Hello,

We rent robotics kits to university courses, and we need a small indoor quadcopter drone with a scanning lidar, for teaching navigation without satellite signals in netted arenas. Students fly it, so it lands hard every day. We expect to take 300 a year.

It must carry equipment we already stock:
- Lidar: 51 mm across, 31 mm high, 47 g, four M2.5 threads on a 28 mm square. Its scan must be clear all round.
- Computer: 85 x 56 mm single-board type, M2.5 holes at 58 x 49 mm, 8 W.
- Battery packs: 14.8 V, 3 Ah, 135 x 45 x 28 mm, 290 g, XT60 plug. Old ones swell to 31 mm.
- Cameras: a 19 mm micro camera looking forward, a 26 mm board camera looking down.

Students also hang their own sensor underneath, up to 150 g and 25 mm deep, on M3 screws.

Ready to fly without that sensor, it should weigh no more than 1.2 kg. With it, the rotors should lift twice the total weight. Our course plan assumes about 250 W in hover and a little over eight minutes (0.14 h) on a pack. It must take landings at 10 g with the sensor on, and land by itself if the radio signal is lost. Rooms are dry, dusty and up to 35 °C.

It travels with propellers on, in a case 400 x 400 x 170 mm inside. Packs must change without tools, and our staff must be able to replace a damaged arm with hand tools, without taking the craft apart.

This is a mid-priced product: cost matters, but so does a long rental life. We assume you have the usual workshop and suppliers of a small drone maker: moulding, machining, sheet metal, composites, casting, printing, rubber, circuit boards and bought-in drives.

Regards,
Rental fleet manager

## Design

**What a hard landing asks for**

I start from a nominal 900 g craft. The pieces add up to about 1.01 kg, an estimate until one is weighed, so I size on 1.16 kg with the student's sensor.

- Weight: 1.16 x 9.81 = 11.4 N.
- Landing at 10 g: 114 N over four legs, taken as 29 N each.
- Pack and sensor in that landing: 0.44 kg x 98 = 43 N, taken as 44 N on whatever carries them.
- Full thrust of one rotor: 8.3 N.

**Where everything sits**

| Choice | Taken | Alternative | Why the alternative loses |
|---|---|---|---|
| Rotor pattern | X | Plus | The front rotor stands before the forward camera, and 300 + 127 = 427 mm is too wide for the case when set square |
| Motor diagonal | 300 mm | 250 mm | The propellers turn at the computer's level. Their gap to its corner falls from 27 to 3 mm, with no room for leads |
| Lidar | On top | Underneath | Each leg, 22 mm wide at 150 mm, stands in 8° of the scan |
| Pack | Under the frame | Between computer and lidar | Lengthwise, posts on the 49 mm pitch leave 44 mm for a 45 mm pack; crosswise, the lidar needs posts over 30 mm longer |
| Frame | Aluminium | Carbon laminate | About 80 g lighter, but it takes no press nuts and splinters where aluminium bends visibly |

With 127 mm propellers the swept square is 339 mm, and neighbouring tips are 85 mm apart. The lidar's window starts 132 mm above the floor. The propeller studs end at 108 mm and the highest lead runs at 128 mm.

The levels add up from the floor: 29.5 mm for the student's sensor, 1.5 mm tray, 37.5 mm battery bay and 1.5 mm bottom plate put the arms at 70 mm. Arms, main plate, computer and lidar bring the top to 146 mm.

**Arms that bend and come out alone**

Two plates clamp the arms out to 58 mm from the centre. The worst section is near 71 mm, where the pocket in the underside begins: 14 x 5 mm less 6 x 3.5 mm, with a modulus of 38 mm³. A landing gives 29 x 79 / 38 = 60 MPa, and full thrust 17 MPa. 7075-T6 yields near 480 MPa, so the arm bends at about 230 N.

The root is a fork that straddles a stack screw's head and a dowel. With its two M3 screws out, the arm draws straight outwards. The other three arms keep the plates together.

At about 26 N/mm, with some 0.06 kg at its end, an arm rings near 105 Hz. Hover is at about 233 Hz, so the rotors pass through this resonance as they spin up.

**Legs and lamps**

Each leg is an open lattice under its motor. A spigot and a peg locate it in the arm. Four M3 screws hold leg, arm and motor together, through brass sleeves that keep the clamp force off the nylon. A lamp board and its lens slide into a slot at the top, which the arm closes.

**A battery bay that needs no tools**

The pack slides in from the front over a 5.5 mm lip and drops behind it onto a 2 mm pad. There is 1 mm of play at each end. A strap holds it down. A new pack has 7.5 mm of room above it and needs 3.5 mm to clear the lip. One swollen to 31 mm has 37.5 - 2 - 31 = 4.5 mm, so it clears by 1 mm. A bay of 36.5 mm would leave it no clearance, and a swollen lithium pack that is forced can catch fire.

The tray is most highly stressed beside the strap slots, where 24 mm of its width is left at 1.5 mm thick. The landing load as a point between the posts gives 44 x 62 / 4 / 9 = 76 MPa, against about 275 MPa for 6061-T6.

**Rotors, lidar and fan**

- **Rotors:** each is driven directly by a 2207 outrunner on two 684 bearings. Hover needs about 47 W at the shaft at 14,000 rpm, so 47 / 1,466 = 0.03 N m. The motor gives 3.9 mN m/A x 20 A = 0.08 N m lasting and 0.15 N m at the peak.
- **Lidar head and computer fan:** each turns on the motor and bearing of its bought unit.

**Materials and processes at 300 a year**

| Pieces | Material | Process, and what it asks |
|---|---|---|
| Arms | 7075-T6, 5 mm | Routed underside up; the 3.1 mm fork slot admits a 2.5 mm cutter |
| Main plate; bottom plate and tray | 6061-T6, 2 mm; 1.5 mm | Routed; countersinks from one side, dowel holes reamed |
| Lidar deck | Phenolic laminate, 2 mm | Routed |
| Tray, tail and computer posts | 6061-T6 | Turned, tapped at both ends |
| Legs | PA6-GF30 | Moulded: 1,200 a year carry a tool with three slides; drafted middle |
| Lamp lenses | Polycarbonate | Moulded |
| Tail block, lip, camera mount | PA12 | Powder printed: too few for a mould |
| Foot and battery pads | EPDM | Laser-cut sheet |
| Lamp, flight-control and regulator boards | FR4 | Board line |

The aluminium is black anodised. Motors, propellers, speed controller, receiver, flow and height sensor, cooler, plugs and fasteners are bought.

**Power and leads**

The pack feeds the speed controller through 12 AWG leads. Its XT60 plug is the only hard disconnect, and it faces right, clear of the tail. The flight controller is to hold the total to the plug's 60 A.

Computer, fan, lidar and cameras take 8 + 0.5 + 0.9 + 2 = 11.4 W, or 2.3 A from the 5 V regulator on the tail. Three 20 AWG leads run along each arm under two ties. The serial lead is tied to a computer post, because its loop could otherwise reach a propeller.

**Building and repairing it**

1. Lay the arms on the bottom plate's dowels, add the main plate with its computer posts and stack screws already in, and drive the outer arm screws.
2. Fit the tray posts with the inner arm screws, then the tail posts, legs and motors.
3. Fit the speed controller, tail block, flight controller and regulator.
4. Add the forward camera, the computer, and the deck with its lidar.
5. Fit the tray with its lip and sensors, then tie the leads.
6. Slide in the pack. Propellers go on last.

To change an arm, cut its two ties, undo the four motor screws to free leg and motor, then undo two screws from above. No soldering is needed.

**Check against the brief**

| Target | Verdict |
|---|---|
| Case 400 x 400 x 170 mm | Met: 339 x 339 x 146 mm before guards |
| 1.2 kg at most | To be weighed: about 1.01 kg by estimate, up to 1.12 kg with guards and fuse |
| Sensor 150 g, 25 mm deep, M3 | Met: four M3 nuts, 29.5 mm to the floor |
| Lift twice the weight | To be tested: about 25 N at 60 A, 2.2 times before guards and fuse |
| 250 W, 0.14 h hover | To be tested: 250 x 0.14 = 35 Wh of the pack's 44 Wh, before guards and fuse; their full 0.11 kg would take about 250 x (1.12 / 1.01)^1.5 = 292 W, over the target, and 41 Wh. The student's sensor alone would take about 250 x (1.16 / 1.01)^1.5 = 308 W and 43 Wh; with the full 0.11 kg as well, about 350 W and 49 Wh, more than the pack holds. Whether your plan counts it is still to be asked; if so, the frame must be lighter or the rotors more efficient |
| Landing at 10 g | Arms and tray hold by calculation: arms 60 MPa, or 114 x 79 / 38 = 237 MPa with the whole landing on one leg, against 480 MPa; tray 76 against 275 MPa. Legs to be drop-tested |
| Clear scan | Met before guards: the highest lead's top is at 129 mm, the window starts at 132 mm |
| Stocked equipment | Met: lidar, computer and cameras on their own holes, the pack between its stops |
| Pack change without tools | Met: even a pack swollen to 31 mm clears the lip by 1 mm |
| Arm change with hand tools | Met: two ties and six screws, with the other arms left in place |
| Landing on lost signal | To be tested, with the height sensor |
| 35 °C rooms | To be tested: about 8 W x 5 K/W puts the processor at 75 °C |
| Dust | To be tested: the motors are open for cooling, with only shielded bearings |
| Mid-range cost | Not costed: pieces, bought units and assembly must be priced at 300 a year before release |
| Long rental life | Not shown: a bent arm is replaced singly, but how many flights the motor bearings and legs last has to be tested |
| Students fly it | Missed: it needs finger guards and a main fuse first |

**Weak spots I accept, and two I don't**

- Aluminium costs about 80 g against carbon.
- An arm stores ½ x 230² / 26 = 1.0 J before it bends. That is a level fall of roughly 0.35 m, so worse falls cost arms.
- The student's sensor hangs 31 mm ahead of centre and moves the balance 4 mm forward.
- The main supply has no fuse, because a blown one would drop the craft. Without one a short can start a fire, so a fuse must follow the XT60 plug, its rating worked out to carry 60 A and open only on a short. Its holder, and the way of the 12 AWG lead to it beside the tail, are still to be worked out too.
- The propellers have no guards, so the craft belongs inside the net. Students reach in there too, so each propeller needs a finger guard, within the 30 mm the case leaves on each side and below the lidar's window. Its openings, its mount and the thrust it blocks are still to be worked out. Guards and fuse may add at most 25 / (2 x 9.81) - 1.16 = 0.11 kg, or the lift falls below twice the weight; the hover target, and any thrust the guards block, ask for less.

The model you see next still lacks the guards and the fuse. We won't release it to your students until both are built in and tried.

design.py (build123d, millimetres) builds the pieces and their assembly, and ends with product, the parts list, where each made piece names the folder of its shop programs. Its other words: bodies: what moves as one, the first standing still; joins: how the copies of a body hold; joints: a tree, each at 0 in the pose drawn; cables: drawn only; order: each copy with the way it comes from, and how far; show: about six seconds of the product at work; in_place: wound, tied or threaded where it sits; yearly: how many are made in a year; spec: the ratings, loads, sizes and flows of such a product; drives: what moves each axis; tools: tool points with their payload; balances: it walks, flies, swims or balances. Part 1 of 3:

FILE: design.py
"""Indoor research quadcopter: 300 mm X frame on lattice legs, with a scanning lidar on top. The nose points to +y."""

import math

from build123d import *


UP = (Align.CENTER, Align.CENTER, Align.MIN)
DOWN = (Align.CENTER, Align.CENTER, Align.MAX)

# Holes
M2_CLEAR, M25_CLEAR, M3_CLEAR = 2.2, 2.7, 3.2
PITCH = {2: 0.4, 2.5: 0.45, 3: 0.5, 5: 0.8}
PRESS_NUT_HOLE = 4.2
INSERT_D, INSERT_L = 3.5, 4  # heat-set, M2.5
PRINT_PLAY = 0.2
SINK_D = {2: 4.5, 2.5: 5.6}  # heads of ISO 10642
SINK_CLEAR = {2: 2.6, 2.5: 3.1}  # coarse series, so that a countersink leaves a third of the sheet

# An arm has 26 N/mm at the motor and rings at 105 Hz; it yields at 230 N, eight times a landing at 10 g, and then bends rather than snaps
ROTOR_R = 150  # half the motor diagonal
ARM_ANGLES = (45, 135, 225, 315)  # front right, front left, rear left, rear right
ARM_W, ARM_T = 14, 5
ARM_ROOT, ARM_GAP = 4, 0.2  # the four mitred roots key each other
FORK_W, FORK_END, FORK_LEAD, FORK_R = 6, 25, 3, 2  # the root straddles a stack screw's head and a dowel: with its two screws out, the arm draws out alone
DOWEL_D, DOWEL_L, DOWEL_R, DOWEL_PLAY, DOWEL_GRIP = 3, 6, 34, 0.1, 0.03
CLAMP_R = 52.5  # the arm's outer screw; the inner one goes into a tray post
POCKET_R, POCKET_W, POCKET_DEPTH = (71, 127), (6, 9.6), 3.5  # under the arm, wider where it bends less
ARM_FLARE, ARM_R = 9, 3
ARM_TIE_R = (70, 114)
PLATE_T, THIN_T = 2, 1.5  # main plate and deck; bottom plate and tray
PLATE_W, PLATE_L, PLATE_CORNER, PLATE_R = 90, 120, 23, 6
TAIL_W, TAIL_END, TAIL_R = 44, 90, 12
WINDOW_APEX, WINDOW_RIM, WINDOW_R = 18, 6, 3  # windows of the bottom plate
MAIN_WINDOW, TAIL_WINDOW = (20, 40), (10, 26)  # from and to y, ahead of the computer; width and length, under the regulator
LEAD_SLOT_X, LEAD_SLOT = 31, (12, 6)  # way down for the sensor leads
STACK_PITCH = 30.5  # standard flight stack, M3
POST_PITCH = 62
TAIL_POST_X, TAIL_POST_Y = 10.5, -75

# Legs, measured from the motor's axis, x outward
LEG_H, LEG_W, LEG_SIDE, LEG_TOP, LEG_STRUT, LEG_R = 70, 22, 2.5, 4, 4.5, 2
LEG_OUT, LEG_IN = 18, 16
KNEE_Z, SHOULDER_Z, WAIST_X, WAIST_Z = 38, 57, 5, 41
FOOT_L, FOOT_H, FOOT_R, FOOT_TOE_R, FOOT_PAD_T = 15, 15, 4, 4.5, 1.5
FOOT_PEG_D, FOOT_PEG_H = 2, 1  # locates the pad
FOOT_WEB, SOLE_W, DRAFT = 3, 5.4, 0.6  # the driver passes the sole on either side
LAMP_W, LAMP_H, LAMP_BOARD_T, LAMP_PLAY = 18, 8, 1, 0.2
LENS_T, LENS_FLANGE, LENS_LIP, LENS_ROOM = 3.5, 1.8, 1.4, (13, 7, 1.6)
LENS_W = LAMP_W - 0.8  # leaves room in the slot for the stub of the gate
LAMP_WALL, LAMP_PAD_DROP = 1.5, 1.8
LAMP_WAY = (3.2, 6, 7.5)  # groove behind the board: its lead and plug go in with it from above
SLEEVE_D = 4.5  # brass sleeves carry the motor screws' clamp past the nylon
SPIGOT_H, SPIGOT_BORE, SPIGOT_PLAY, SPIGOT_LEAD, CLOCK_PEG_X = 2, 4, 0.2, 0.4, -11.5  # a spigot and a peg locate the leg under the arm
LAMP_X = LEG_OUT - LENS_T - LAMP_BOARD_T
LAMP_Z = LEG_H - LAMP_PLAY - LAMP_H / 2
SLOT_BACK, SLOT_FLOOR = LAMP_X - LAMP_PLAY, LEG_H - LAMP_H - 2 * LAMP_PLAY
SLOPE = math.tan(math.radians(DRAFT))

# Battery tray
TRAY_POST_L, POST_D, POST_EDGE = 37.5, 6, 0.3  # a pack swollen to 31 still clears the lip by 1
POST_THREAD, POST_RUNOUT, DRILL_POINT = 3, 2, 118  # thread depth in diameters, drilled depth beyond it
TRAY_W, TRAY_NOSE_W, TRAY_FLARE = 60, 40, 7
TRAY_EAR_R, TRAY_NECK_Y, TRAY_TONGUE_W, TRAY_END, TRAY_END_R = 6, -52, 32, 85, 11
TRAY_WINDOWS = ((-73, 12, 15), (-54, 22, 14))  # y, width, length
PAD_WINDOWS = ((10, 28, 28), (46, 26, 16), (71, 22, 10))  # under the pack
PAYLOAD_Y, PAYLOAD_PITCH = 31, (54, 18)  # four M3 nuts beside the pack, between strap and flow sensor
STRAP_W, STRAP_T, STRAP_Y, STRAP_SLOT = 20, 1, 7, (4, 21)
BATTERY_W, BATTERY_L, BATTERY_H, BATTERY_Y = 45, 135, 28, 12
PAD_W, PAD_L, PAD_T, PAD_KEY_HOLE = 38, 108, 2, 2.5  # a key reaches the sensors' screws through the pad
BATTERY_PLAY = 1  # at each end stop
LIP_L, LIP_H, LIP_PITCH, LIP_RAMP, LIP_EDGE = 10, 5.5, 26, 2, 0.8  # front stop and bumper: the pack slides in over it and drops behind it
LIP_Y, STOP_Y = BATTERY_Y + BATTERY_L / 2 + BATTERY_PLAY, BATTERY_Y - BATTERY_L / 2 - BATTERY_PLAY
TRAY_NOSE = LIP_Y + LIP_L

# Levels above the floor
ARM_Z = LEG_H
BOTTOM_Z = ARM_Z - THIN_T
MAIN_Z = ARM_Z + ARM_T
MAIN_TOP = MAIN_Z + PLATE_T
TRAY_TOP = BOTTOM_Z - TRAY_POST_L
TRAY_Z = TRAY_TOP - THIN_T
TAIL_POST_L = MAIN_Z - TRAY_TOP
BATTERY_Z = TRAY_TOP + PAD_T

# 2207 outrunner; heights from its mounting face
MOTOR_PCD, MOTOR_RELIEF = 16, 7  # standard 16 x 16 motor face, four M3
BELL_D, BELL_FOOT, BELL_RIM, BELL_SEAT, SEAT_D, SPOKES, SPOKE_W = 29.1, 4.5, 17.6, 19.1, 11, 6, 2
BASE_D, BASE_T, TUBE_D, TUBE_TOP = 25, 3, 10.6, 14.5
STATOR_D, STATOR_H, STATOR_Z, YOKE_D, TEETH, TOOTH_W, SHOE_T = 22, 7, 6.5, 13, 12, 1.6, 0.9
COIL_W, COIL_END = 3.6, 1.8
AIR_GAP, MAGNETS, MAGNET_T, MAGNET_ARC, FLUX_T, FLUX_H = 0.25, 14, 1.8, 21, 0.9, 9
BEARING_ID, BEARING_OD, BEARING_W, BEARING_Z = 4, 9, 4, (1.6, 10.5)  # 684
STUD_D, STUD_L, SHIM_T, CLIP_T, CLIP_D, GROOVE_D = 5, 13.5, 0.2, 0.6, 7, 3.2
FLUX_ID = STATOR_D + 2 * AIR_GAP + 2 * MAGNET_T
FLUX_OD = FLUX_ID + 2 * FLUX_T
MOTOR_LEAD_D, SUPPLY_LEAD_D = 1.8, 4.2  # 20 and 12 AWG

# Clear two-blade propellers, 5 x 4.5 inch
PROP_D, PROP_PITCH, HUB_D, HUB_H, ROOT_ANGLE = 127, 114, 13, 7, 36
BLADE = ((4, 7, 2.6), (12, 10, 2.2), (22, 14, 1.8), (35, 15, 1.5), (48, 12.5, 1.2), (58, 9, 0.9), (PROP_D / 2, 4, 0.6))  # radius, chord, thickness

# Flight stack
PCB_T, PAD_H, PRESS_NUT_H = 1.6, 0.2, 1.5
DAMPER_D, DAMPER_HOLE, DAMPER_SHORT, DAMPER_LONG = 6.4, 4, 1.2, 2.2
DAMPER_H = DAMPER_SHORT + PCB_T + DAMPER_LONG
ESC_W, ESC_TAB, ESC_SUPPLY_X, ESC_PHASE_Y = 41, (22, 6), 7, (3, 6.5, 10)
CONTROLLER_W, CONTROLLER_R = 41, 4
ESC_Z = MAIN_TOP + PRESS_NUT_H + DAMPER_SHORT
CONTROLLER_Z = ESC_Z + PCB_T + 2 * DAMPER_LONG
CAPACITOR_D, CAPACITOR_L, CAPACITOR_Y = 10, 20, -42
SOCKET_H, SOCKET_L, SOCKET_INSET, PLUG_OUT = 2.9, 4.3, 0.8, 2  # JST-SH, 1 mm pitch
PLUG_GRIP = 0.04  # interference that keeps a plug in its socket
SOCKETS = {  # ways, bearing of the edge that it faces, place along that edge
    "speed controller": (8, 90, -4), "receiver": (4, 90, 6.5), "flow sensor": (4, 0, 0), "computer": (4, 270, 0), "buzzer": (2, 0, -7.5),
    "lamp 1": (2, 0, 7.5), "lamp 2": (2, 180, -7.5), "lamp 3": (2, 270, -7.5), "lamp 4": (2, 270, 7.5)}

# 5 V regulator on the tail
REGULATOR_W, REGULATOR_L, REGULATOR_R, REGULATOR_Y, SPACER_H = 38, 32, 3.5, -70, 3
REGULATOR_PITCH = (REGULATOR_W - 2 * REGULATOR_R, REGULATOR_L - 2 * REGULATOR_R)
REGULATOR_Z = MAIN_TOP + SPACER_H
REGULATOR_IN, REGULATOR_OUT = ((-8, 13), (8, 13)), ((16, -2.5), (16, 2.5))  # plus and minus wire holes

# Computer, deck and lidar
COMPUTER_PITCH = (49, 58)  # standard 85 x 56 single-board computer, M2.5
COMPUTER_Y, COMPUTER_W, COMPUTER_L, COMPUTER_T, COMPUTER_EDGE = -10, 56, 85, 1.4, 3.5
COMPUTER_POST_L, COMPUTER_POST_D, DECK_POST_L = 20, 5, 15  # 4 clear over the stack screws, and 4.3 over the cooler's inlet
PORT_Y = COMPUTER_PITCH[1] / 2 + COMPUTER_EDGE - COMPUTER_L - 2.5
USB_X, USB_Z, NETWORK_X = (-1, -19), (3.8, 12.2), 17.75
USB_BOSS_Y, USB_BOSS_L = 6, 10  # where the lead leaves an angled plug
PROCESSOR_AT, PROCESSOR_W, PROCESSOR_H = (4.5, 3.25), 15, 2.4
HEADER_L, HEADER_W, HEADER_H = 50.8, 5, 2.5  # 2 x 20 pins, 2.54 mm pitch, left free
SIDE_PORT_X, SIDE_PORT_Y, SIDE_PORT_H, POWER_PORT_Y, FAN_SOCKET_Y = -COMPUTER_W / 2 - 1, (6.5, -7), 3.2, 21, -18
USB_C_W, USB_C_H, USB_C_L, USB_C_GRIP = 8.3, 2.5, 6.2, (9, 12, 6.4)  # standard USB-C mouth, and the grip of its angled plug
COOLER_AT, COOLER_W, COOLER_BASE_T, COOLER_H, THERMAL_PAD_T = (1.5, -1), 30, 1.2, 6.5, 0.6  # 5 K/W: the processor runs at 75 C on 8 W in a room at 35 C
COOLER_EARS, COOLER_EAR_D = ((-17.5, 15), (17.5, -7)), 5
FINS, FIN_T, FIN_L = 12, 0.8, 24
FAN_D, FAN_HUB_D, FAN_INLET_D, FAN_SCROLL_D, FAN_SPINDLE_D, FAN_BLADES, FAN_WALL = 24, 11, 20, 27, 3, 19, 0.7
COOLER_TOP = PROCESSOR_H + THERMAL_PAD_T + COOLER_BASE_T
COMPUTER_Z = MAIN_TOP + COMPUTER_POST_L
COMPUTER_TOP = COMPUTER_Z + COMPUTER_T
DECK_Z = COMPUTER_TOP + DECK_POST_L
DECK_D, DECK_EAR_W, DECK_WINDOW = 52, 8, 24
LIDAR_D, LIDAR_H, LIDAR_BASE_H, LIDAR_CAP_H, LIDAR_TOP_D, LIDAR_WALL = 51, 31, 17, 3, 47, 1.2
LIDAR_SHOULDER, LIDAR_SEAM_Z, LIDAR_SEAM = 1.5, 8, 0.5  # the blend under the window, and the seam of the base's two shells
LIDAR_PITCH, LIDAR_HEAD_D, LIDAR_SPINDLE_D, LIDAR_BEARING_D = 28, 42, 8, 12
LIDAR_Z = DECK_Z + PLATE_T

# Cameras, flow sensor, receiver and buzzer
CAMERA_W, CAMERA_L, CAMERA_Y, CAMERA_RISE = 19, 12, 48, 14  # standard 19 mm micro camera, M2
MOUNT_T, MOUNT_CHEEK, MOUNT_PITCH = 2.5, 2, 32
DOWN_CAMERA_Y, DOWN_CAMERA_PITCH, DOWN_CAMERA_W = -20, (21, 21), 26
FLOW_Y, FLOW_PITCH, FLOW_SIZE = 60, 24, (30, 16)
SENSOR_POST_H, SENSOR_T = 2.5, 1
RECEIVER_X, RECEIVER_SIZE, TAPE_T = -39, (10, 18, 4), 1
BUZZER_X, BUZZER_D, BUZZER_H = 39.5, 9, 5.5

# Battery plugs
XT60_W, XT60_T, XT60_L, XT60_GRIP, XT60_PITCH = 15.6, 8.2, 16, 8, 7.2  # standard XT60
XT60_EAR_PITCH, XT60_EAR_W, XT60_EAR_T, XT60_EAR_BACK = 20.5, 27, 4, 6.5  # the panel plug's two M2.5 ears, behind its mouth
XT60_AT = (30, -66, 61)  # its mouth looks to the right, clear of the tail, so that finger and thumb reach the socket on all four faces
XT60_SCREW_Z = [XT60_AT[2] + way * XT60_EAR_PITCH / 2 for way in (1, -1)]
PANEL_X = XT60_AT[0] - XT60_EAR_BACK
BLOCK_WALL, BLOCK_SLEEVE_D, BLOCK_PLAY, BLOCK_BRIDGE_H, BLOCK_WEB, BLOCK_CHEEK = 3, 9, 0.3, 16, 4, 2  # the tail block rides on both tail posts
STOP_W, STOP_Z = 20, (46, 62)  # its face behind the pack
BALANCE_AT = (-63, -53, 24)
TIE_W, TIE_T = 2.5, 1
LINK_LEAD_D, LINK_TIE_Z = 1.6, 90  # the serial lead is tied to the rear right computer post, so that its loop can't reach the propeller
LINK_TIE_X = (COMPUTER_POST_D + LINK_LEAD_D) / 2

# Metric fasteners: head diameter, head height, key
BUTTON_HEAD = {2.5: (4.7, 1.4, 1.5), 3: (5.7, 1.65, 2)}
LOCK_NUT = {3: (5.5, 2.4, 4), 5: (8, 4.7, 6.2)}  # across flats, hexagon height, height


def grid(pitch_x, pitch_y, y=0):
    """The four corners of a hole pattern about (0, y), in the order of the arms."""
    return [(sx * pitch_x / 2, y + sy * pitch_y / 2) for sx, sy in ((1, 1), (-1, 1), (-1, -1), (1, -1))]


def pair(x, y):
    return [(x, y), (-x, y)]


def mirrored(half):
    """A closed outline from its right half."""
    return [*half, *[(-x, y) for x, y in reversed(half)]]


STACK_HOLES = grid(STACK_PITCH, STACK_PITCH)
POST_HOLES = grid(POST_PITCH, POST_PITCH)
CLAMP_HOLES = grid(CLAMP_R * math.sqrt(2), CLAMP_R * math.sqrt(2))
DOWEL_HOLES = grid(DOWEL_R * math.sqrt(2), DOWEL_R * math.sqrt(2))
PAYLOAD_HOLES = grid(*PAYLOAD_PITCH, PAYLOAD_Y)
LIP_HOLES = pair(LIP_PITCH / 2, LIP_Y + (LIP_L - LIP_RAMP) / 2)
COOLER_HOLES = [(COOLER_AT[0] + x, COOLER_AT[1] + y) for x, y in COOLER_EARS]
TAIL_POST_HOLES = pair(TAIL_POST_X, TAIL_POST_Y)
COMPUTER_HOLES = grid(*COMPUTER_PITCH, COMPUTER_Y)
REGULATOR_HOLES = grid(*REGULATOR_PITCH, REGULATOR_Y)
MOUNT_HOLES = pair(MOUNT_PITCH / 2, CAMERA_Y)
MOTOR_HOLES = grid(MOTOR_PCD / math.sqrt(2), MOTOR_PCD / math.sqrt(2))
SENSOR_HOLES = grid(*DOWN_CAMERA_PITCH, DOWN_CAMERA_Y) + pair(FLOW_PITCH / 2, FLOW_Y)
PLATE_SIDE = [(PLATE_W / 2 - PLATE_CORNER, PLATE_L / 2), (PLATE_W / 2, PLATE_L / 2 - PLATE_CORNER), (PLATE_W / 2, PLATE_CORNER - PLATE_L / 2)]


def section(*points):
    """A half section for revolving about z, from (radius, height) points."""
    with BuildSketch(Plane.XZ, mode=Mode.PRIVATE) as profile:
        Polygon(*points, align=None)
    return profile.sketch


def ring(outer, inner, z, height):
    return section((inner / 2, z), (outer / 2, z), (outer / 2, z + height), (inner / 2, z + height))


# ---------------------------------------------------------------- frame


def arm_pocket():
    with BuildSketch(mode=Mode.PRIVATE) as pocket:
        (near, far), (small, large) = POCKET_R, [w / 2 for w in POCKET_W]
        taper = math.asin((large - small) / (far - near))
        inner, outer = [Vector(r - half * math.sin(taper), half * math.cos(taper)) for r, half in ((near, small), (far, large))]
        with BuildLine():
            Line(inner, outer)
            ThreePointArc(outer, (far + large, 0), (outer.X, -outer.Y))
            Line((outer.X, -outer.Y), (inner.X, -inner.Y))
            ThreePointArc((inner.X, -inner.Y), (near - small, 0), inner)
        make_face()
    return pocket.sketch


def make_arm():
    mitre, pad, slot = ARM_GAP / math.sqrt(2), ROTOR_R - LEG_IN, (DOWEL_D + DOWEL_PLAY) / 2
    fork = [(DOWEL_R, slot), (FORK_END + FORK_LEAD, slot), (FORK_END, FORK_W / 2), (ARM_ROOT, FORK_W / 2)]
    half = [*fork, (ARM_ROOT, ARM_ROOT - mitre), (ARM_W / 2 + mitre, ARM_W / 2), (pad - ARM_FLARE, ARM_W / 2), (pad, LEG_W / 2), (ROTOR_R + LEG_OUT, LEG_W / 2)]
    with BuildPart() as arm:
        with BuildSketch() as outline:
            Polygon(*[(x, -y) for x, y in half], *reversed(half), align=None)
            fillet(outline.vertices().filter_by_position(Axis.X, CLAMP_R, 2 * ROTOR_R), ARM_R)
            fillet(outline.vertices().filter_by_position(Axis.X, ARM_W, DOWEL_R - 1), FORK_R)
            with Locations((DOWEL_R, 0)):
                Circle(slot, mode=Mode.SUBTRACT)
        extrude(amount=ARM_T)
        extrude(arm_pocket(), amount=POCKET_DEPTH, dir=(0, 0, 1), mode=Mode.SUBTRACT)
        with Locations((POST_PITCH / math.sqrt(2), 0), (CLAMP_R, 0), (ROTOR_R + CLOCK_PEG_X, 0), *[(ROTOR_R + x, y) for x, y in MOTOR_HOLES]):
            Hole(M3_CLEAR / 2)
        with Locations((ROTOR_R, 0)):
            Hole(MOTOR_RELIEF / 2)
    return arm.part


def make_bottom_plate():
    side, end = PLATE_W / 2 - WINDOW_RIM, PLATE_L / 2 - WINDOW_RIM
    corner = PLATE_W / 2 + PLATE_L / 2 - PLATE_CORNER - WINDOW_RIM * math.sqrt(2)
    with BuildPart() as plate:
        with BuildSketch() as outline:
            Polygon(*reversed(mirrored([*PLATE_SIDE, (PLATE_W / 2 - PLATE_CORNER, -PLATE_L / 2)])), align=None)
            fillet(outline.vertices(), PLATE_R)
        extrude(amount=THIN_T)
        with BuildSketch() as windows:
            with PolarLocations(0, 2):
                Polygon((WINDOW_APEX, 0), (side, WINDOW_APEX - side), (side, side - WINDOW_APEX), align=None)
                Polygon((0, WINDOW_APEX), *mirrored([((corner - WINDOW_APEX) / 2, (corner + WINDOW_APEX) / 2), (corner - end, end)]), align=None)
            fillet(windows.vertices(), WINDOW_R)
        extrude(amount=THIN_T, mode=Mode.SUBTRACT)
        with Locations(*POST_HOLES, *STACK_HOLES):  # the inner four let a key hold the stack screws
            Hole(M3_CLEAR / 2)
        with Locations(*CLAMP_HOLES):
            Hole(PRESS_NUT_HOLE / 2)
        with Locations(*DOWEL_HOLES):
            Hole((DOWEL_D - DOWEL_GRIP) / 2)
    return plate.part


def make_main_plate():
    with BuildPart() as plate:
        with BuildSketch() as outline:
            Polygon(*reversed(mirrored([*PLATE_SIDE, (TAIL_W / 2, -PLATE_L / 2), (TAIL_W / 2, -TAIL_END)])), align=None)
            fillet(outline.vertices().filter_by_position(Axis.Y, -PLATE_L / 2 - 1, PLATE_L), PLATE_R)
            fillet(outline.vertices().group_by(Axis.Y)[0], TAIL_R)
            with Locations((LEAD_SLOT_X, 0)):
                SlotOverall(*LEAD_SLOT, rotation=90, mode=Mode.SUBTRACT)
        extrude(amount=PLATE_T)
        with BuildSketch() as windows:
            near, far = MAIN_WINDOW
            Polygon((0, near), *pair(far - near, far), align=None)
            with Locations((0, REGULATOR_Y)):
                Rectangle(*TAIL_WINDOW)
            fillet(windows.vertices(), WINDOW_R)
        extrude(amount=PLATE_T, mode=Mode.SUBTRACT)
        with Locations(*POST_HOLES, *CLAMP_HOLES, *TAIL_POST_HOLES, *pair((CAPACITOR_D + TIE_T) / 2, CAPACITOR_Y)):
            Hole(M3_CLEAR / 2)
        with Locations(*STACK_HOLES, *MOUNT_HOLES, *REGULATOR_HOLES):
            Hole(PRESS_NUT_HOLE / 2)
        with Locations(*[Pos(x, y) * Rot(180, 0, 0) for x, y in COMPUTER_HOLES]):
            CounterSinkHole(SINK_CLEAR[2.5] / 2, SINK_D[2.5] / 2, counter_sink_angle=90)  # heads lie flush over the arms
    return plate.part


def make_battery_tray():
    ear, side, nose, tongue = POST_PITCH / 2, TRAY_W / 2, TRAY_NOSE_W / 2, TRAY_TONGUE_W / 2
    tip, (_, front), (_, rear) = ear + TRAY_EAR_R, PAYLOAD_HOLES[0], PAYLOAD_HOLES[-1]
    lobe = [(nose, front + tip - nose), (tip, front), (tip, rear), (side, rear - TRAY_FLARE)]
    heel = [(side, TRAY_EAR_R + TRAY_FLARE - ear), (tip, TRAY_EAR_R - ear), (tip, -tip + 1), (tongue, TRAY_NECK_Y)]
    with BuildPart() as tray:
        with BuildSketch() as outline:
            Polygon(*reversed(mirrored([(nose, TRAY_NOSE), *lobe, *heel, (tongue, -TRAY_END)])), align=None)
            fillet(outline.vertices().filter_by_position(Axis.Y, TRAY_NECK_Y - 1, TRAY_NOSE + 1), TRAY_EAR_R)
            fillet(outline.vertices().group_by(Axis.Y)[0], TRAY_END_R)
            for y, width, length in TRAY_WINDOWS + PAD_WINDOWS:
                with Locations((0, y)):
                    RectangleRounded(width, length, WINDOW_R, mode=Mode.SUBTRACT)
            with Locations(*pair(BATTERY_W / 2 + STRAP_T, STRAP_Y)):
                RectangleRounded(*STRAP_SLOT, 1.8, mode=Mode.SUBTRACT)
        extrude(amount=THIN_T)
        with Locations(*POST_HOLES, *TAIL_POST_HOLES):
            Hole(M3_CLEAR / 2)
        with Locations(*PAYLOAD_HOLES):
            Hole(PRESS_NUT_HOLE / 2)
        with Locations(*LIP_HOLES):
            Hole(M25_CLEAR / 2)
        with Locations(*[(x, y, THIN_T) for x, y in SENSOR_HOLES]):
            CounterSinkHole(SINK_CLEAR[2] / 2, SINK_D[2] / 2, counter_sink_angle=90)  # heads lie flush under the battery's pad
    return tray.part


def make_battery_lip():
    """Stands on the tray's nose, with its stop face on y = 0."""
    with BuildPart() as lip:
        with BuildSketch() as outline:
            Rectangle(TRAY_NOSE_W, LIP_L, align=(Align.CENTER, Align.MIN))
            fillet(outline.vertices().group_by(Axis.Y)[-1], TRAY_EAR_R)
        extrude(amount=LIP_H)
        with BuildSketch(Plane.YZ) as side:
            Polygon((0, 0), (LIP_L, 0), (LIP_L, LIP_H - LIP_RAMP), (LIP_L - LIP_RAMP, LIP_H), (0, LIP_H), align=None)
            fillet(side.vertices().group_by(Axis.Y)[-1], LIP_EDGE)
        extrude(amount=TRAY_NOSE_W, both=True, mode=Mode.INTERSECT)
        with Locations(*[(x, y - LIP_Y) for x, y in LIP_HOLES]):
            Hole(INSERT_D / 2)
    return lip.part


def make_tail_block():
    """Rear stop of the pack, and panel of the battery plug. Its origin lies on the tray, between the tail posts."""
    top, stop, (low, high) = TAIL_POST_L - BLOCK_PLAY, STOP_Y - TAIL_POST_Y, [z - TRAY_TOP for z in STOP_Z]
    y, z = XT60_AT[1] - TAIL_POST_Y, XT60_AT[2] - TRAY_TOP
    mouth_t, mouth_w, panel_h = XT60_T + 2 * PRINT_PLAY, XT60_W + 2 * PRINT_PLAY, 2 * (top - z)
    with BuildPart() as block:
        with Locations(*pair(TAIL_POST_X, 0)):
            Cylinder(BLOCK_SLEEVE_D / 2, top, align=UP)
        with Locations((0, 0, top)):
            Box(2 * TAIL_POST_X, BLOCK_WALL, BLOCK_BRIDGE_H, align=DOWN)
        with BuildSketch(Plane.YZ):  # web, through which the plug's leads pass
            Polygon((0, top - BLOCK_BRIDGE_H), (stop - BLOCK_WALL, low), (stop - BLOCK_WALL, high), (y + XT60_T / 2, top), (0, top), align=None)
            with Locations((y, z)):
                SlotCenterToCenter(XT60_PITCH, SUPPLY_LEAD_D + 4 * PRINT_PLAY, rotation=90, mode=Mode.SUBTRACT)
        extrude(amount=BLOCK_WEB / 2, both=True)
        with BuildSketch(Plane.XY.offset(low)):  # stop
            with Locations((0, stop - BLOCK_WALL / 2)):
                SlotOverall(STOP_W, BLOCK_WALL)
        extrude(amount=high - low)
        with BuildSketch(Plane.XY.offset(top)) as bracket:
            wall, face, end = y - mouth_t / 2, PANEL_X + BLOCK_WALL, y + mouth_t / 2 + BLOCK_CHEEK
            Polygon((TAIL_POST_X, 0), (face, wall - BLOCK_CHEEK), (face, end), (PANEL_X, end), (PANEL_X, wall), (TAIL_POST_X, wall), align=None)
            fillet(bracket.vertices().group_by(Axis.X)[-1], BLOCK_CHEEK / 2)
        extrude(amount=-panel_h)
        with BuildSketch(Plane.YZ.offset(PANEL_X)):
            with Locations((y, z)):
                Rectangle(mouth_t, mouth_w)
                with GridLocations(0, XT60_EAR_PITCH, 1, 2):
                    Circle(M25_CLEAR / 2)
        extrude(amount=BLOCK_WALL, mode=Mode.SUBTRACT)
        with Locations(*[(x, 0, top) for x, _ in pair(TAIL_POST_X, 0)]):
            CounterSinkHole(POST_D / 2 + PRINT_PLAY, POST_D / 2 + PRINT_PLAY + POST_EDGE, counter_sink_angle=90)
    return block.part


def make_lidar_deck():
    slant = math.degrees(math.atan2(COMPUTER_PITCH[1], COMPUTER_PITCH[0]))
    with BuildPart() as deck:
        with BuildSketch() as outline:
            Circle(DECK_D / 2)
            for angle in (slant, -slant):
                SlotCenterToCenter(math.hypot(*COMPUTER_PITCH), DECK_EAR_W, rotation=angle)
            fillet([v for v in outline.vertices() if abs(math.hypot(v.X, v.Y) - DECK_D / 2) < 0.01 and abs(v.Y) > 1], 2 * PLATE_R)
            Circle(DECK_WINDOW / 2, mode=Mode.SUBTRACT)
        extrude(amount=PLATE_T)
        with Locations(*grid(*COMPUTER_PITCH), *grid(LIDAR_PITCH, LIDAR_PITCH)):
            Hole(M25_CLEAR / 2)
    return deck.part


def post(d, thread, length):
    """A round post, drilled and tapped from both ends."""
    core, deep = (thread - PITCH[thread]) / 2, POST_THREAD * thread
    bore = deep + POST_RUNOUT
    with BuildPart() as part:
        Cylinder(d / 2, length, align=UP)
        chamfer(part.edges().filter_by(GeomType.CIRCLE), POST_EDGE)
        for z, way in ((0, 1), (length, -1)):
            hole = [(0, 0), (thread / 2, 0), (thread / 2, deep), (core, deep), (core, bore), (0, bore + core / math.tan(math.radians(DRILL_POINT / 2)))]
            revolve(section(*[(r, z + way * h) for r, h in hole]), Axis.Z, mode=Mode.SUBTRACT)
    return part.part


def make_tray_post():
    return post(POST_D, 3, TRAY_POST_L)


def make_tail_post():
    return post(POST_D, 3, TAIL_POST_L)


def make_computer_post():
    return post(COMPUTER_POST_D, 2.5, COMPUTER_POST_L)


# ---------------------------------------------------------------- legs and lamps


def leg_ceiling(x):
    """Height of the drafted underside of the leg's top plate."""
    return LEG_H - LEG_TOP - x * SLOPE


def leg_window():
    inner, outer = LEG_STRUT - LEG_IN, LEG_OUT - LEG_STRUT
    with BuildSketch(Plane.XZ, mode=Mode.PRIVATE) as window:
        Polygon((LEG_STRUT - WAIST_X, FOOT_H + 1), (LEG_STRUT, FOOT_H + 1), (outer, KNEE_Z + 1), (outer, leg_ceiling(outer)), (inner, leg_ceiling(inner)),
                (inner, SHOULDER_Z + 1.5), (LEG_STRUT - WAIST_X, WAIST_Z + 1.5), align=None)
        fillet(window.vertices(), LEG_R)
    return window.sketch


def leg_middle():
    """The room between the two side frames, drafted both ways from the motor's axis."""
    half, far = LEG_W / 2 - LEG_SIDE, LEG_OUT + 1
    with BuildPart(mode=Mode.PRIVATE) as room:
        with BuildSketch():
            Polygon((0, half), (-far, half + far * SLOPE), (-far, -half - far * SLOPE), (0, -half), (far, -half - far * SLOPE), (far, half + far * SLOPE), align=None)
        extrude(amount=LEG_H)
        split(bisect_by=Plane((0, 0, leg_ceiling(0)), z_dir=(SLOPE, 0, 1)), keep=Keep.BOTTOM)
    return room.part


def leg_top_cuts():
    """The motor's holes, and the T-slot and groove for lamp board, lens and lead, which the arm closes."""
    with BuildPart(mode=Mode.PRIVATE) as cuts:
        with Locations((0, 0, LEG_H)):
            Cylinder(SPIGOT_BORE / 2, 2 * (LEG_TOP + 1))
            with Locations(*MOTOR_HOLES):
                Cylinder(SLEEVE_D / 2, LEG_TOP + 1, align=DOWN)
            with Locations((SLOT_BACK, 0)):
                Box(*LAMP_WAY, align=(Align.MAX, Align.CENTER, Align.MAX))
        with Locations((SLOT_BACK, 0, SLOT_FLOOR)):
            Box(LAMP_BOARD_T + LENS_FLANGE + 2 * LAMP_PLAY, LAMP_W + 2 * LAMP_PLAY, LEG_H - SLOT_FLOOR, align=(Align.MIN, Align.CENTER, Align.MIN))
            Box(LEG_OUT - SLOT_BACK, LAMP_W - 2 * LENS_LIP + 2 * LAMP_PLAY, LEG_H - SLOT_FLOOR, align=(Align.MIN, Align.CENTER, Align.MIN))
    return cuts.part


def make_leg():
    toe = FOOT_L / 2
    with BuildPart() as leg:
        with BuildSketch(Plane.XZ) as side:
            Polygon((-toe, FOOT_PAD_T), (toe, FOOT_PAD_T), (toe, FOOT_H - FOOT_R), (LEG_OUT, KNEE_Z), (LEG_OUT, LEG_H), (-LEG_IN, LEG_H), (-LEG_IN, SHOULDER_Z),
                    (-WAIST_X, WAIST_Z), (-WAIST_X, FOOT_H + FOOT_R), (-toe, FOOT_H - LEG_R), align=None)
            fillet(side.vertices().filter_by_position(Axis.Y, FOOT_PAD_T + 1, LEG_H - 1), LEG_R)
            fillet(side.vertices().group_by(Axis.Y)[0], FOOT_TOE_R)
        extrude(amount=LEG_W / 2, both=True)
        extrude(leg_window(), amount=LEG_W, both=True, mode=Mode.SUBTRACT)
        add(leg_middle(), mode=Mode.SUBTRACT)
        with BuildSketch(Plane.XZ) as bar:  # web and sole join the two toes
            with Locations((0, FOOT_PAD_T)):
                Rectangle(FOOT_WEB, FOOT_H - FOOT_PAD_T, align=(Align.CENTER, Align.MIN))
                Rectangle(SOLE_W, LEG_SIDE, align=(Align.CENTER, Align.MIN))
            fillet(bar.vertices().filter_by_position(Axis.Y, FOOT_PAD_T + 1, FOOT_H + 1), 0.5)
        extrude(amount=LEG_W / 2, both=True)
        with Locations((LEG_OUT, 0, LEG_H)):  # lamp housing
            Box(LEG_OUT - SLOT_BACK + LAMP_WALL, LEG_W, LEG_H - SLOT_FLOOR + LAMP_WALL, align=(Align.MAX, Align.CENTER, Align.MAX))
        for x, hole in ((0, MOTOR_RELIEF), (CLOCK_PEG_X, M3_CLEAR)):
            with Locations((x, 0, LEG_H)):
                Cylinder((hole - SPIGOT_PLAY) / 2, SPIGOT_H, align=UP)
        chamfer(leg.edges().group_by(Axis.Z)[-1], SPIGOT_LEAD)
        add(leg_top_cuts(), mode=Mode.SUBTRACT)
        with Locations((0, 0, FOOT_PAD_T)):
            Cylinder(FOOT_PEG_D / 2, FOOT_PEG_H, align=DOWN)
    return leg.part


def make_leg_sleeve():
    with BuildPart() as sleeve:
        revolve(ring(SLEEVE_D + 0.06, M3_CLEAR, -LEG_TOP, LEG_TOP), Axis.Z)  # its knurl, 4.8 across, melts into the leg and is drawn plain
        chamfer(sleeve.edges().filter_by(GeomType.CIRCLE).group_by(SortBy.RADIUS)[0], 0.2)
    return sleeve.part


def make_foot_pad():
    with BuildPart() as pad:
        with BuildSketch():
            RectangleRounded(SOLE_W, LEG_W - 1, 1)
            Circle(FOOT_PEG_D / 2 + 0.1, mode=Mode.SUBTRACT)
        extrude(amount=FOOT_PAD_T)
    return pad.part


def make_lamp_board():
    with BuildPart() as board:
        with BuildSketch():
            RectangleRounded(LAMP_W, LAMP_H, 0.5)
        extrude(amount=LAMP_BOARD_T)
    return board.part


def make_lamp_lens():
    with BuildPart() as lens:
        Box(LENS_W, LAMP_H, LENS_FLANGE, align=UP)
        Box(LAMP_W - 2 * LENS_LIP, LAMP_H, LENS_T, align=UP)
        chamfer(lens.faces().sort_by(Axis.Z)[-1].edges(), 0.4)
        with Locations((0, -LAMP_H / 2)):
            Box(*LENS_ROOM, align=(Align.CENTER, Align.MIN, Align.MIN), mode=Mode.SUBTRACT)  # open below, so that it slides down over the LEDs
    return lens.part


# ---------------------------------------------------------------- motor and propeller


def make_motor_base():
    with BuildPart() as base:
        with BuildSketch():
            Circle(BASE_D / 2)
            with PolarLocations(BASE_D / 2, 4):
                Circle(5.2, mode=Mode.SUBTRACT)  # air and leads pass between the four spokes
        extrude(amount=BASE_T)
        Cylinder(YOKE_D / 2 - 0.5, STATOR_Z, align=UP)
        Cylinder(TUBE_D / 2, TUBE_TOP, align=UP)
        Hole(BEARING_OD / 2 - 0.6)
        Cylinder(BEARING_OD / 2, BEARING_Z[0] + BEARING_W, align=UP, mode=Mode.SUBTRACT)
        with Locations((0, 0, BEARING_Z[1])):
            Cylinder(BEARING_OD / 2, BEARING_W, align=UP, mode=Mode.SUBTRACT)
        with Locations(*MOTOR_HOLES):
            Hole(1.5)
    return base.part


def make_motor_stator():
    with BuildPart() as core:
        with BuildSketch(Plane.XY.offset(STATOR_Z)):
            Circle(STATOR_D / 2)
            Circle(STATOR_D / 2 - SHOE_T, mode=Mode.SUBTRACT)
            with PolarLocations(STATOR_D / 2, TEETH, 180 / TEETH):
                Rectangle(3 * SHOE_T, 1.2, mode=Mode.SUBTRACT)  # slot openings
            with PolarLocations(0, TEETH):
                Rectangle(STATOR_D / 2 - SHOE_T / 2, TOOTH_W, align=(Align.MIN, Align.CENTER))
            Circle(YOKE_D / 2)
            Circle(TUBE_D / 2, mode=Mode.SUBTRACT)
        extrude(amount=STATOR_H)
    return core.part


def make_motor_winding():
    start = YOKE_D / 2 + 0.4
    with BuildPart() as coil:
        with BuildSketch(Plane.YZ.offset(start)):
            with Locations((0, STATOR_Z + STATOR_H / 2)):
                RectangleRounded(COIL_W, STATOR_H + 2 * COIL_END, 1.5)
                Rectangle(TOOTH_W, STATOR_H, mode=Mode.SUBTRACT)
        extrude(amount=STATOR_D / 2 - SHOE_T - start - 0.2)
    with BuildPart() as winding:
        with PolarLocations(0, TEETH):
            add(coil.part)
        revolve(ring(2 * start + 0.6, YOKE_D - 0.6, STATOR_Z + STATOR_H + 0.1, 0.8), Axis.Z)  # jumpers from coil to coil
    return winding.part


def make_motor_bearing_outer():
    with BuildPart() as outer:
        revolve(ring(BEARING_OD, BEARING_OD - 1.5, 0, BEARING_W), Axis.Z)
        for z in (0.2, BEARING_W - 0.4):
            revolve(ring(BEARING_OD - 1, BEARING_ID + 1.8, z, 0.2), Axis.Z)  # shields
        revolve(ring(BEARING_OD - 1, BEARING_ID + 1.66, BEARING_W / 2 - 0.6, 1.2), Axis.Z)  # row of balls
    return outer.part


def make_motor_bearing_inner():
    with BuildPart() as inner:
        revolve(ring(BEARING_ID + 1.6, BEARING_ID, 0, BEARING_W), Axis.Z)
    return inner.part


def make_motor_bell():
    web, step = BELL_RIM - 1.3, STATOR_Z + STATOR_H / 2 + FLUX_H / 2
    with BuildPart() as bell:
        revolve(section((BEARING_ID / 2, TUBE_TOP), (BEARING_ID / 2 + 0.8, TUBE_TOP), (SEAT_D / 2 - 1, web), (FLUX_ID / 2, web), (FLUX_ID / 2, step),
                        (FLUX_OD / 2, step), (FLUX_OD / 2, BELL_FOOT), (BELL_D / 2, BELL_FOOT), (BELL_D / 2, BELL_RIM - 1.2), (BELL_D / 2 - 1.2, BELL_RIM),
                        (SEAT_D / 2 + 0.5, BELL_SEAT - 0.7), (SEAT_D / 2, BELL_SEAT), (STUD_D / 2, BELL_SEAT), (STUD_D / 2, web), (BEARING_ID / 2, web)), Axis.Z)
        with BuildSketch(Plane.XY.offset(web)) as windows:
            Circle(FLUX_ID / 2 - 0.6)
            Circle(SEAT_D / 2 + 0.8, mode=Mode.SUBTRACT)
            with PolarLocations(0, SPOKES):
                Rectangle(BELL_D / 2, SPOKE_W, align=(Align.MIN, Align.CENTER), mode=Mode.SUBTRACT)
            fillet(windows.vertices(), 1.2)
        extrude(amount=BELL_SEAT - web, mode=Mode.SUBTRACT)
    return bell.part


def make_motor_flux_ring():
    with BuildPart() as flux:
        revolve(ring(FLUX_OD, FLUX_ID, STATOR_Z + (STATOR_H - FLUX_H) / 2, FLUX_H), Axis.Z)
    return flux.part


def make_motor_magnet():
    with BuildPart() as magnet:
        revolve(ring(FLUX_ID, FLUX_ID - 2 * MAGNET_T, STATOR_Z, STATOR_H), Axis.Z, MAGNET_ARC)
    return magnet.part


def make_motor_shaft():
    clip, collar, tip = BEARING_Z[0] - SHIM_T - CLIP_T, BELL_RIM - 1.3, BELL_SEAT + STUD_L
    with BuildPart() as shaft:
        revolve(section((1, 0.2), (BEARING_ID / 2, 0.2), (BEARING_ID / 2, clip), (GROOVE_D / 2, clip), (GROOVE_D / 2, clip + CLIP_T), (BEARING_ID / 2, clip + CLIP_T),
                        (BEARING_ID / 2, collar), (STUD_D / 2, collar), (STUD_D / 2, tip - 0.5), (STUD_D / 2 - 0.5, tip), (1, tip)), Axis.Z)
    return shaft.part


def make_motor_shim():
    with BuildPart() as shim:
        revolve(ring(BEARING_ID + 1.6, BEARING_ID, BEARING_Z[0] - SHIM_T, SHIM_T), Axis.Z)
    return shim.part


def make_motor_clip():
    with BuildPart() as clip:
        with BuildSketch(Plane.XY.offset(BEARING_Z[0] - SHIM_T - CLIP_T)):
            Circle(CLIP_D / 2)
            Circle(GROOVE_D / 2, mode=Mode.SUBTRACT)
            Rectangle(CLIP_D, 0.85 * GROOVE_D, align=(Align.MIN, Align.CENTER), mode=Mode.SUBTRACT)
        extrude(amount=CLIP_T)
    return clip.part


def propeller(hand):
    """hand 1 lifts when it turns anticlockwise from above, hand -1 clockwise."""
    with BuildPart() as blade:
        for r, chord, thick in BLADE:
            angle = min(math.degrees(math.atan(PROP_PITCH / (2 * math.pi * r))), ROOT_ANGLE)
            with BuildSketch(Plane.YZ.offset(r) * Pos(0, HUB_H / 2) * Rot(0, 0, hand * angle)):
                with BuildLine():
                    nose, tail = (hand * chord / 2, 0), (-hand * chord / 2, 0)
                    Spline(nose, (hand * 0.3 * chord, 0.65 * thick), (0, 0.75 * thick), tail)
                    Spline(tail, (0, -0.15 * thick), (hand * 0.3 * chord, -0.3 * thick), nose)
                make_face()
        loft()
    with BuildPart() as whole:
        Cylinder(HUB_D / 2, HUB_H, align=UP)
        with PolarLocations(0, 2):
            add(blade.part)
        Hole(STUD_D / 2 + 0.03)
    return whole.part


def make_propeller_ccw():
    return propeller(1)


def make_propeller_cw():
    return propeller(-1)


# ---------------------------------------------------------------- flight stack and regulator


def make_flight_controller():
    with BuildPart() as board:
        with BuildSketch():
            RectangleRounded(CONTROLLER_W, CONTROLLER_W, CONTROLLER_R)
        extrude(amount=PCB_T)
        with Locations(*STACK_HOLES):
            Hole(DAMPER_HOLE / 2)
    return board.part


def make_regulator():
    with BuildPart() as board:
        with BuildSketch():
            RectangleRounded(REGULATOR_W, REGULATOR_L, REGULATOR_R)
        extrude(amount=PCB_T)
        with Locations(*grid(*REGULATOR_PITCH)):
            Hole(M25_CLEAR / 2)
    return board.part


def make_speed_controller():
    with BuildPart() as esc:
        with BuildSketch():
            RectangleRounded(ESC_W, ESC_W, CONTROLLER_R)
            with Locations((0, -ESC_W / 2)):
                RectangleRounded(ESC_TAB[0], 2 * ESC_TAB[1], 1.5)
        extrude(amount=PCB_T)
        with Locations(*STACK_HOLES):
            Hole(DAMPER_HOLE / 2)
        phases = [way * y for y in ESC_PHASE_Y for way in (1, -1)]
        with Locations(*[(x, y, PCB_T) for y in phases for x, _ in pair(ESC_W / 2 - 2, 0)]):
            Box(3.4, 2.6, PAD_H, align=UP)  # twelve motor pads
        with Locations(*[(x, y, PCB_T) for x, y in pair(ESC_SUPPLY_X, -ESC_W / 2 - ESC_TAB[1] / 2)]):
            Box(7, 5, PAD_H, align=UP)  # supply pads
        with Locations(*[(way * x, y, PCB_T) for y in phases for x in (14, 10) for way in (1, -1)]):
            Box(3.3, 3, 0.9, align=UP)  # 24 transistors
        with Locations((0, -14, PCB_T)):
            Box(6.3, 3.2, 0.8, align=UP)  # current shunt
        with GridLocations(12, 14, 2, 2):
            with GridLocations(6, 0, 2, 1):
                Box(4, 4, 0.9, align=DOWN)  # a processor and a gate driver for each motor
    return esc.part


def make_damper():
    with BuildPart() as damper:
        revolve(section((1.5, 0), (DAMPER_D / 2, 0), (DAMPER_D / 2, DAMPER_SHORT), (DAMPER_HOLE / 2, DAMPER_SHORT), (DAMPER_HOLE / 2, DAMPER_SHORT + PCB_T),
                        (DAMPER_D / 2, DAMPER_SHORT + PCB_T), (DAMPER_D / 2, DAMPER_H), (1.5, DAMPER_H)), Axis.Z)
    return damper.part


def make_capacitor():
    """Lies along y about its middle; its two legs reach the speed controller's supply pads."""
    pad_y, pad_z = -ESC_W / 2 - ESC_TAB[1] / 2 - CAPACITOR_Y, ESC_Z + PCB_T + PAD_H - MAIN_TOP - CAPACITOR_D / 2
    with BuildPart() as can:
        Cylinder(CAPACITOR_D / 2, CAPACITOR_L, rotation=(90, 0, 0))
        fillet(can.edges().filter_by(GeomType.CIRCLE), 0.8)
        with BuildSketch(Plane.XY.offset(pad_z)):
            for way in (1, -1):
                start, end = Vector(way * 2.5, CAPACITOR_L / 2 - 1), Vector(way * 4.3, pad_y)
                SlotCenterPoint((start + end) / 2, end, 0.8)
        extrude(amount=0.6)
    return can.part


def signal_socket(ways):
    """JST-SH side-entry socket: its mouth is at the origin and faces +x."""
    with BuildPart() as socket:
        Box(SOCKET_L, ways + 2, SOCKET_H, align=(Align.MAX, Align.CENTER, Align.MIN))
        with Locations((0, 0, SOCKET_H / 2)):
            Box(SOCKET_L - 1.3, ways + 0.6, SOCKET_H - 1, align=(Align.MAX, Align.CENTER, Align.CENTER), mode=Mode.SUBTRACT)
    return socket.part


def signal_plug(ways):
    with BuildPart() as plug:
        with Locations((0, 0, SOCKET_H / 2)):
            Box(SOCKET_L - 1.3, ways + 0.6 + PLUG_GRIP, SOCKET_H - 1, align=(Align.MAX, Align.CENTER, Align.CENTER))
            Box(PLUG_OUT, ways + 1.8, SOCKET_H - 0.2, align=(Align.MIN, Align.CENTER, Align.CENTER))
    return plug.part


def make_receiver():
    with BuildPart() as receiver:
        Box(*RECEIVER_SIZE, align=UP)
        fillet(receiver.edges().filter_by(Axis.Y), 1)
    return receiver.part


def make_receiver_tape():
    with BuildPart() as tape:
        Box(RECEIVER_SIZE[0] - 2, RECEIVER_SIZE[1] - 2, TAPE_T, align=UP)
    return tape.part


def make_buzzer():
    with BuildPart() as buzzer:
        Cylinder(BUZZER_D / 2, BUZZER_H, align=UP)
        chamfer(buzzer.edges().sort_by(Axis.Z)[-1], 0.4)
        with Locations((0, 0, BUZZER_H)):
            Hole(0.9, 1.5)
    return buzzer.part


# ---------------------------------------------------------------- computer


def make_computer_board():
    front = COMPUTER_PITCH[1] / 2 + COMPUTER_EDGE
    with BuildPart() as board:
        with BuildSketch():
            with Locations((0, front - COMPUTER_L / 2)):
                RectangleRounded(COMPUTER_W, COMPUTER_L, 3)
        extrude(amount=COMPUTER_T)
        with Locations(*grid(*COMPUTER_PITCH), *COOLER_HOLES):
            Hole(M25_CLEAR / 2)
        with Locations((0, 0, COMPUTER_T)):
            for place, size in ((PROCESSOR_AT, (PROCESSOR_W, PROCESSOR_W, PROCESSOR_H)), ((4.5, -13), (15, 10, 1)), ((13, 20.5), (13, 11, 1.6)), ((-4, -27), (8, 8, 0.9))):
                with Locations(place):
                    Box(*size, align=UP)  # processor, memory, radio, USB hub
        with Locations((0, front - 7)):
            Box(12, 12, 1.3, align=DOWN)  # card slot
    return board.part


def make_computer_usb_stack():
    with BuildPart() as stack:
        Box(13.2, 17, 15.8, align=(Align.CENTER, Align.MIN, Align.MIN))
        with Locations(*[(0, 0, z) for z in USB_Z]):
            Box(12, 9, 4.5, align=(Align.CENTER, Align.MIN, Align.CENTER), mode=Mode.SUBTRACT)  # USB-A
    return stack.part


def make_computer_network_jack():
    with BuildPart() as jack:
        Box(16, 21, 13.5, align=(Align.CENTER, Align.MIN, Align.MIN))
        with Locations((0, 0, 4)):
            Box(11.7, 14, 7, align=(Align.CENTER, Align.MIN, Align.MIN), mode=Mode.SUBTRACT)  # RJ45
        with Locations((0, 0, 1.5)):
            Box(5, 14, 3, align=(Align.CENTER, Align.MIN, Align.MIN), mode=Mode.SUBTRACT)
    return jack.part


def side_port(width, height, depth):
    """A metal socket at the board's edge, by the sizes of its mouth, which faces -x."""
    with BuildPart() as port:
        for grow, length, mode in ((SIDE_PORT_H - height, depth + 1, Mode.ADD), (0, depth, Mode.SUBTRACT)):
            with BuildSketch(Plane.YZ):
                with Locations((0, SIDE_PORT_H / 2)):
                    SlotOverall(width + grow, height + grow)
            extrude(amount=length, mode=mode)
    return port.part


def make_computer_side_port():
    return side_port(6, 2.3, 5.5)


def make_computer_power_socket():
    return side_port(USB_C_W, USB_C_H, USB_C_L)


def make_power_plug():
    """Angled USB-C plug: the shell points to +x, and the leads leave toward -y."""
    with BuildPart() as plug:
        Box(*USB_C_GRIP, align=(Align.MAX, Align.CENTER, Align.CENTER))
        fillet(plug.edges().filter_by(Axis.Y), 1.5)
        with BuildSketch(Plane.YZ):
            SlotOverall(USB_C_W + PLUG_GRIP, USB_C_H)
        extrude(amount=USB_C_L)
        with BuildSketch(Plane.XZ):
            with Locations((-USB_BOSS_Y, 0)):
                Circle(2.5)
        extrude(amount=USB_BOSS_L)
    return plug.part


def make_computer_header():
    with BuildPart() as header:
        Box(HEADER_W, HEADER_L, HEADER_H, align=UP)
        with GridLocations(2.54, 2.54, 2, 20):
            Box(0.64, 0.64, HEADER_H + 6, align=UP)
    return header.part


def make_heat_sink():
    """Stands on the board on its two tapped ears; the fan sits behind y = 0 and blows forward through the fins."""
    with BuildPart() as sink:
        with BuildSketch(Plane.XY.offset(COOLER_TOP)):
            with Locations((0, (FIN_L - COOLER_W) / 2)):
                Rectangle(COOLER_W, COOLER_W + FIN_L)
            for x, y in COOLER_EARS:
                SlotCenterPoint((x / 2, y), (x, y), COOLER_EAR_D)
        extrude(amount=-COOLER_BASE_T)
        with Locations((0, FIN_L / 2, COOLER_TOP)):
            with GridLocations((COOLER_W - FIN_T) / (FINS - 1), 0, FINS, 1):
                Box(FIN_T, FIN_L, COOLER_H, align=UP)
        with Locations(*COOLER_EARS):
            Cylinder(COOLER_EAR_D / 2, COOLER_TOP, align=UP)
            Hole(1.25)
    return sink.part

def make_fan_housing():
    with BuildPart() as housing:
        Box(COOLER_W, COOLER_W, COOLER_H, align=UP)
        fillet(housing.edges().filter_by(Axis.Z).group_by(Axis.Y)[0], 4)
        with BuildSketch(Plane.XY.offset(FAN_WALL)):
            Circle(FAN_SCROLL_D / 2)
            Rectangle(FAN_SCROLL_D, COOLER_W / 2, align=(Align.CENTER, Align.MIN))  # outlet
        extrude(amount=COOLER_H - 2 * FAN_WALL, mode=Mode.SUBTRACT)
        with Locations((0, 0, COOLER_H)):
            Hole(FAN_INLET_D / 2, FAN_WALL)
        Cylinder(FAN_SPINDLE_D / 2, COOLER_H - 3 * FAN_WALL, align=UP)  # motor and bearing as one
    return housing.part


def make_fan_impeller():
    with BuildPart() as impeller:
        with BuildSketch(Plane.XY.offset(1.5 * FAN_WALL)):
            Circle(FAN_HUB_D / 2)
            with PolarLocations(0, FAN_BLADES):
                Rectangle(FAN_D / 2, 0.5, align=(Align.MIN, Align.CENTER))
        extrude(amount=COOLER_H - 3 * FAN_WALL)
        Cylinder(FAN_SPINDLE_D / 2 + 0.03, COOLER_H - 3 * FAN_WALL + 0.05, align=UP, mode=Mode.SUBTRACT)
    return impeller.part


def make_thermal_pad():
    with BuildPart() as pad:
        Box(PROCESSOR_W, PROCESSOR_W, THERMAL_PAD_T, align=UP)  # as squeezed
    return pad.part


def usb_plug(way):
    """Angled USB-A plug: the shell points to +y, and the lead leaves along the given way."""
    with BuildPart() as plug:
        Box(15, 10, 7.6, align=(Align.CENTER, Align.MAX, Align.CENTER))
        fillet(plug.edges().filter_by(Axis.Y), 1.5)
        Box(12 + PLUG_GRIP, 9, 4.5, align=(Align.CENTER, Align.MIN, Align.CENTER))
        with BuildSketch(Plane((0, -USB_BOSS_Y, 0), z_dir=way)):
            Circle(2.5)
        extrude(amount=USB_BOSS_L)
    return plug.part


def make_side_usb_plug():
    return usb_plug((1, 0, 0))


def make_down_usb_plug():
    return usb_plug((0, 0, -1))


def make_up_usb_plug():
    return usb_plug((0, 0, 1))


def make_deck_post():
    with BuildPart() as standoff:
        with BuildSketch():
            RegularPolygon(2.5, 6, major_radius=False, rotation=30)
        extrude(amount=DECK_POST_L)
        Cylinder(1.25, 6, align=DOWN)
        with Locations((0, 0, DECK_POST_L)):
            Hole(1.25, 5)
    return standoff.part


# ---------------------------------------------------------------- lidar

LIDAR_BOARD_Z, LIDAR_BEARING_Z, LIDAR_TABLE_Z = 6, 10, 15


def make_lidar_base():
    with BuildPart() as base:
        Cylinder(LIDAR_D / 2, LIDAR_BASE_H, align=UP)
        fillet(base.edges().sort_by(Axis.Z)[-1], LIDAR_SHOULDER)
        chamfer(base.edges().sort_by(Axis.Z)[0], 0.5)
        revolve(ring(LIDAR_D + 1, LIDAR_D - 2 * LIDAR_SEAM, LIDAR_SEAM_Z, LIDAR_SEAM), Axis.Z, mode=Mode.SUBTRACT)
        with Locations((0, 0, LIDAR_WALL)):
            Cylinder(LIDAR_D / 2 - LIDAR_WALL - LIDAR_SHOULDER, LIDAR_BASE_H, align=UP, mode=Mode.SUBTRACT)
        Cylinder(LIDAR_SPINDLE_D / 2 + 0.6, LIDAR_BEARING_Z, align=UP)
        Cylinder(LIDAR_SPINDLE_D / 2, LIDAR_TABLE_Z - 1, align=UP)
        with Locations((0, 0, LIDAR_TABLE_Z)):
            Hole(2, LIDAR_TABLE_Z - LIDAR_WALL)  # light path of the data link
        with Locations(*grid(LIDAR_PITCH, LIDAR_PITCH)):
            Cylinder(2.75, LIDAR_BOARD_Z, align=UP)
            Cylinder(1.25, LIDAR_BOARD_Z - 1, align=UP, mode=Mode.SUBTRACT)
        with Locations((0, 1 - LIDAR_D / 2, 3.5)):
            Box(9, 4, 4.5)  # socket of the lead
    return base.part


def make_lidar_board():
    with BuildPart() as board:
        revolve(ring(LIDAR_D - 7, LIDAR_SPINDLE_D + 1.2, LIDAR_BOARD_Z, 1), Axis.Z)
        with Locations((0, 0, LIDAR_BOARD_Z + 1)):
            with PolarLocations(LIDAR_HEAD_D / 2 - 4.5, 3):
                Box(4, 4, 1, align=UP)  # processor, motor driver, angle sensor
    return board.part


def make_lidar_stator():
    with BuildPart() as stator:
        with BuildSketch(Plane.XY.offset(LIDAR_BOARD_Z + 1)):
            Circle(LIDAR_BEARING_D / 2 + 0.5)
            with PolarLocations(LIDAR_BEARING_D / 2 + 2.5, 9):
                RectangleRounded(5, 3.6, 0.8)
            Circle(LIDAR_SPINDLE_D / 2 + 0.6, mode=Mode.SUBTRACT)
        extrude(amount=2.5)
    return stator.part


def make_lidar_bearing():
    with BuildPart() as bearing:
        revolve(ring(LIDAR_BEARING_D, LIDAR_SPINDLE_D, LIDAR_BEARING_Z, 3.5), Axis.Z)  # both rings and the balls as one
    return bearing.part


def make_lidar_head():
    rim, hub, top = LIDAR_HEAD_D / 2, LIDAR_BEARING_D / 2 + 0.03, LIDAR_TABLE_Z + 1.2
    beam = (LIDAR_BASE_H + LIDAR_H - LIDAR_CAP_H) / 2
    with BuildPart() as head:
        revolve(section((hub, LIDAR_BEARING_Z), (hub + 1.2, LIDAR_BEARING_Z), (hub + 1.2, LIDAR_TABLE_Z), (11.5, LIDAR_TABLE_Z), (11.5, LIDAR_BOARD_Z + 1.5),
                        (13, LIDAR_BOARD_Z + 1.5), (13, LIDAR_TABLE_Z), (rim, LIDAR_TABLE_Z), (rim, top), (2, top), (2, LIDAR_TABLE_Z),
                        (hub - 0.8, LIDAR_TABLE_Z), (hub - 0.8, LIDAR_BEARING_Z + 3.55), (hub, LIDAR_BEARING_Z + 3.55)), Axis.Z)  # hub, magnet ring and turntable
        with Locations((0, 0, LIDAR_TABLE_Z)):
            with PolarLocations(rim - 1, 18):
                Box(1, 3, 4, align=DOWN)  # teeth of the angle ring
        with Locations((0, 0, top)):
            Box(24, 18, 11, align=UP)
        with BuildSketch(Plane.XZ.offset(-8)):
            for x, d in ((-6, 6), (5, 9)):  # laser and receiver lens
                with Locations((x, beam - 0.5)):
                    Circle(d / 2)
        extrude(amount=-9)
    return head.part


def make_lidar_window():
    foot, top = LIDAR_D / 2 - LIDAR_SHOULDER, LIDAR_H - LIDAR_CAP_H
    with BuildPart() as window:
        revolve(section((foot - LIDAR_WALL, LIDAR_BASE_H), (foot, LIDAR_BASE_H), (LIDAR_TOP_D / 2, top), (LIDAR_TOP_D / 2 - LIDAR_WALL, top)), Axis.Z)
    return window.part


def make_lidar_cap():
    with BuildPart() as cap:
        with Locations((0, 0, LIDAR_H - LIDAR_CAP_H)):
            Cylinder(LIDAR_TOP_D / 2, LIDAR_CAP_H, align=UP)
            fillet(cap.edges().sort_by(Axis.Z)[-1], 2)
            Cylinder(LIDAR_TOP_D / 2 - 2, LIDAR_CAP_H - LIDAR_WALL, align=UP, mode=Mode.SUBTRACT)
    return cap.part
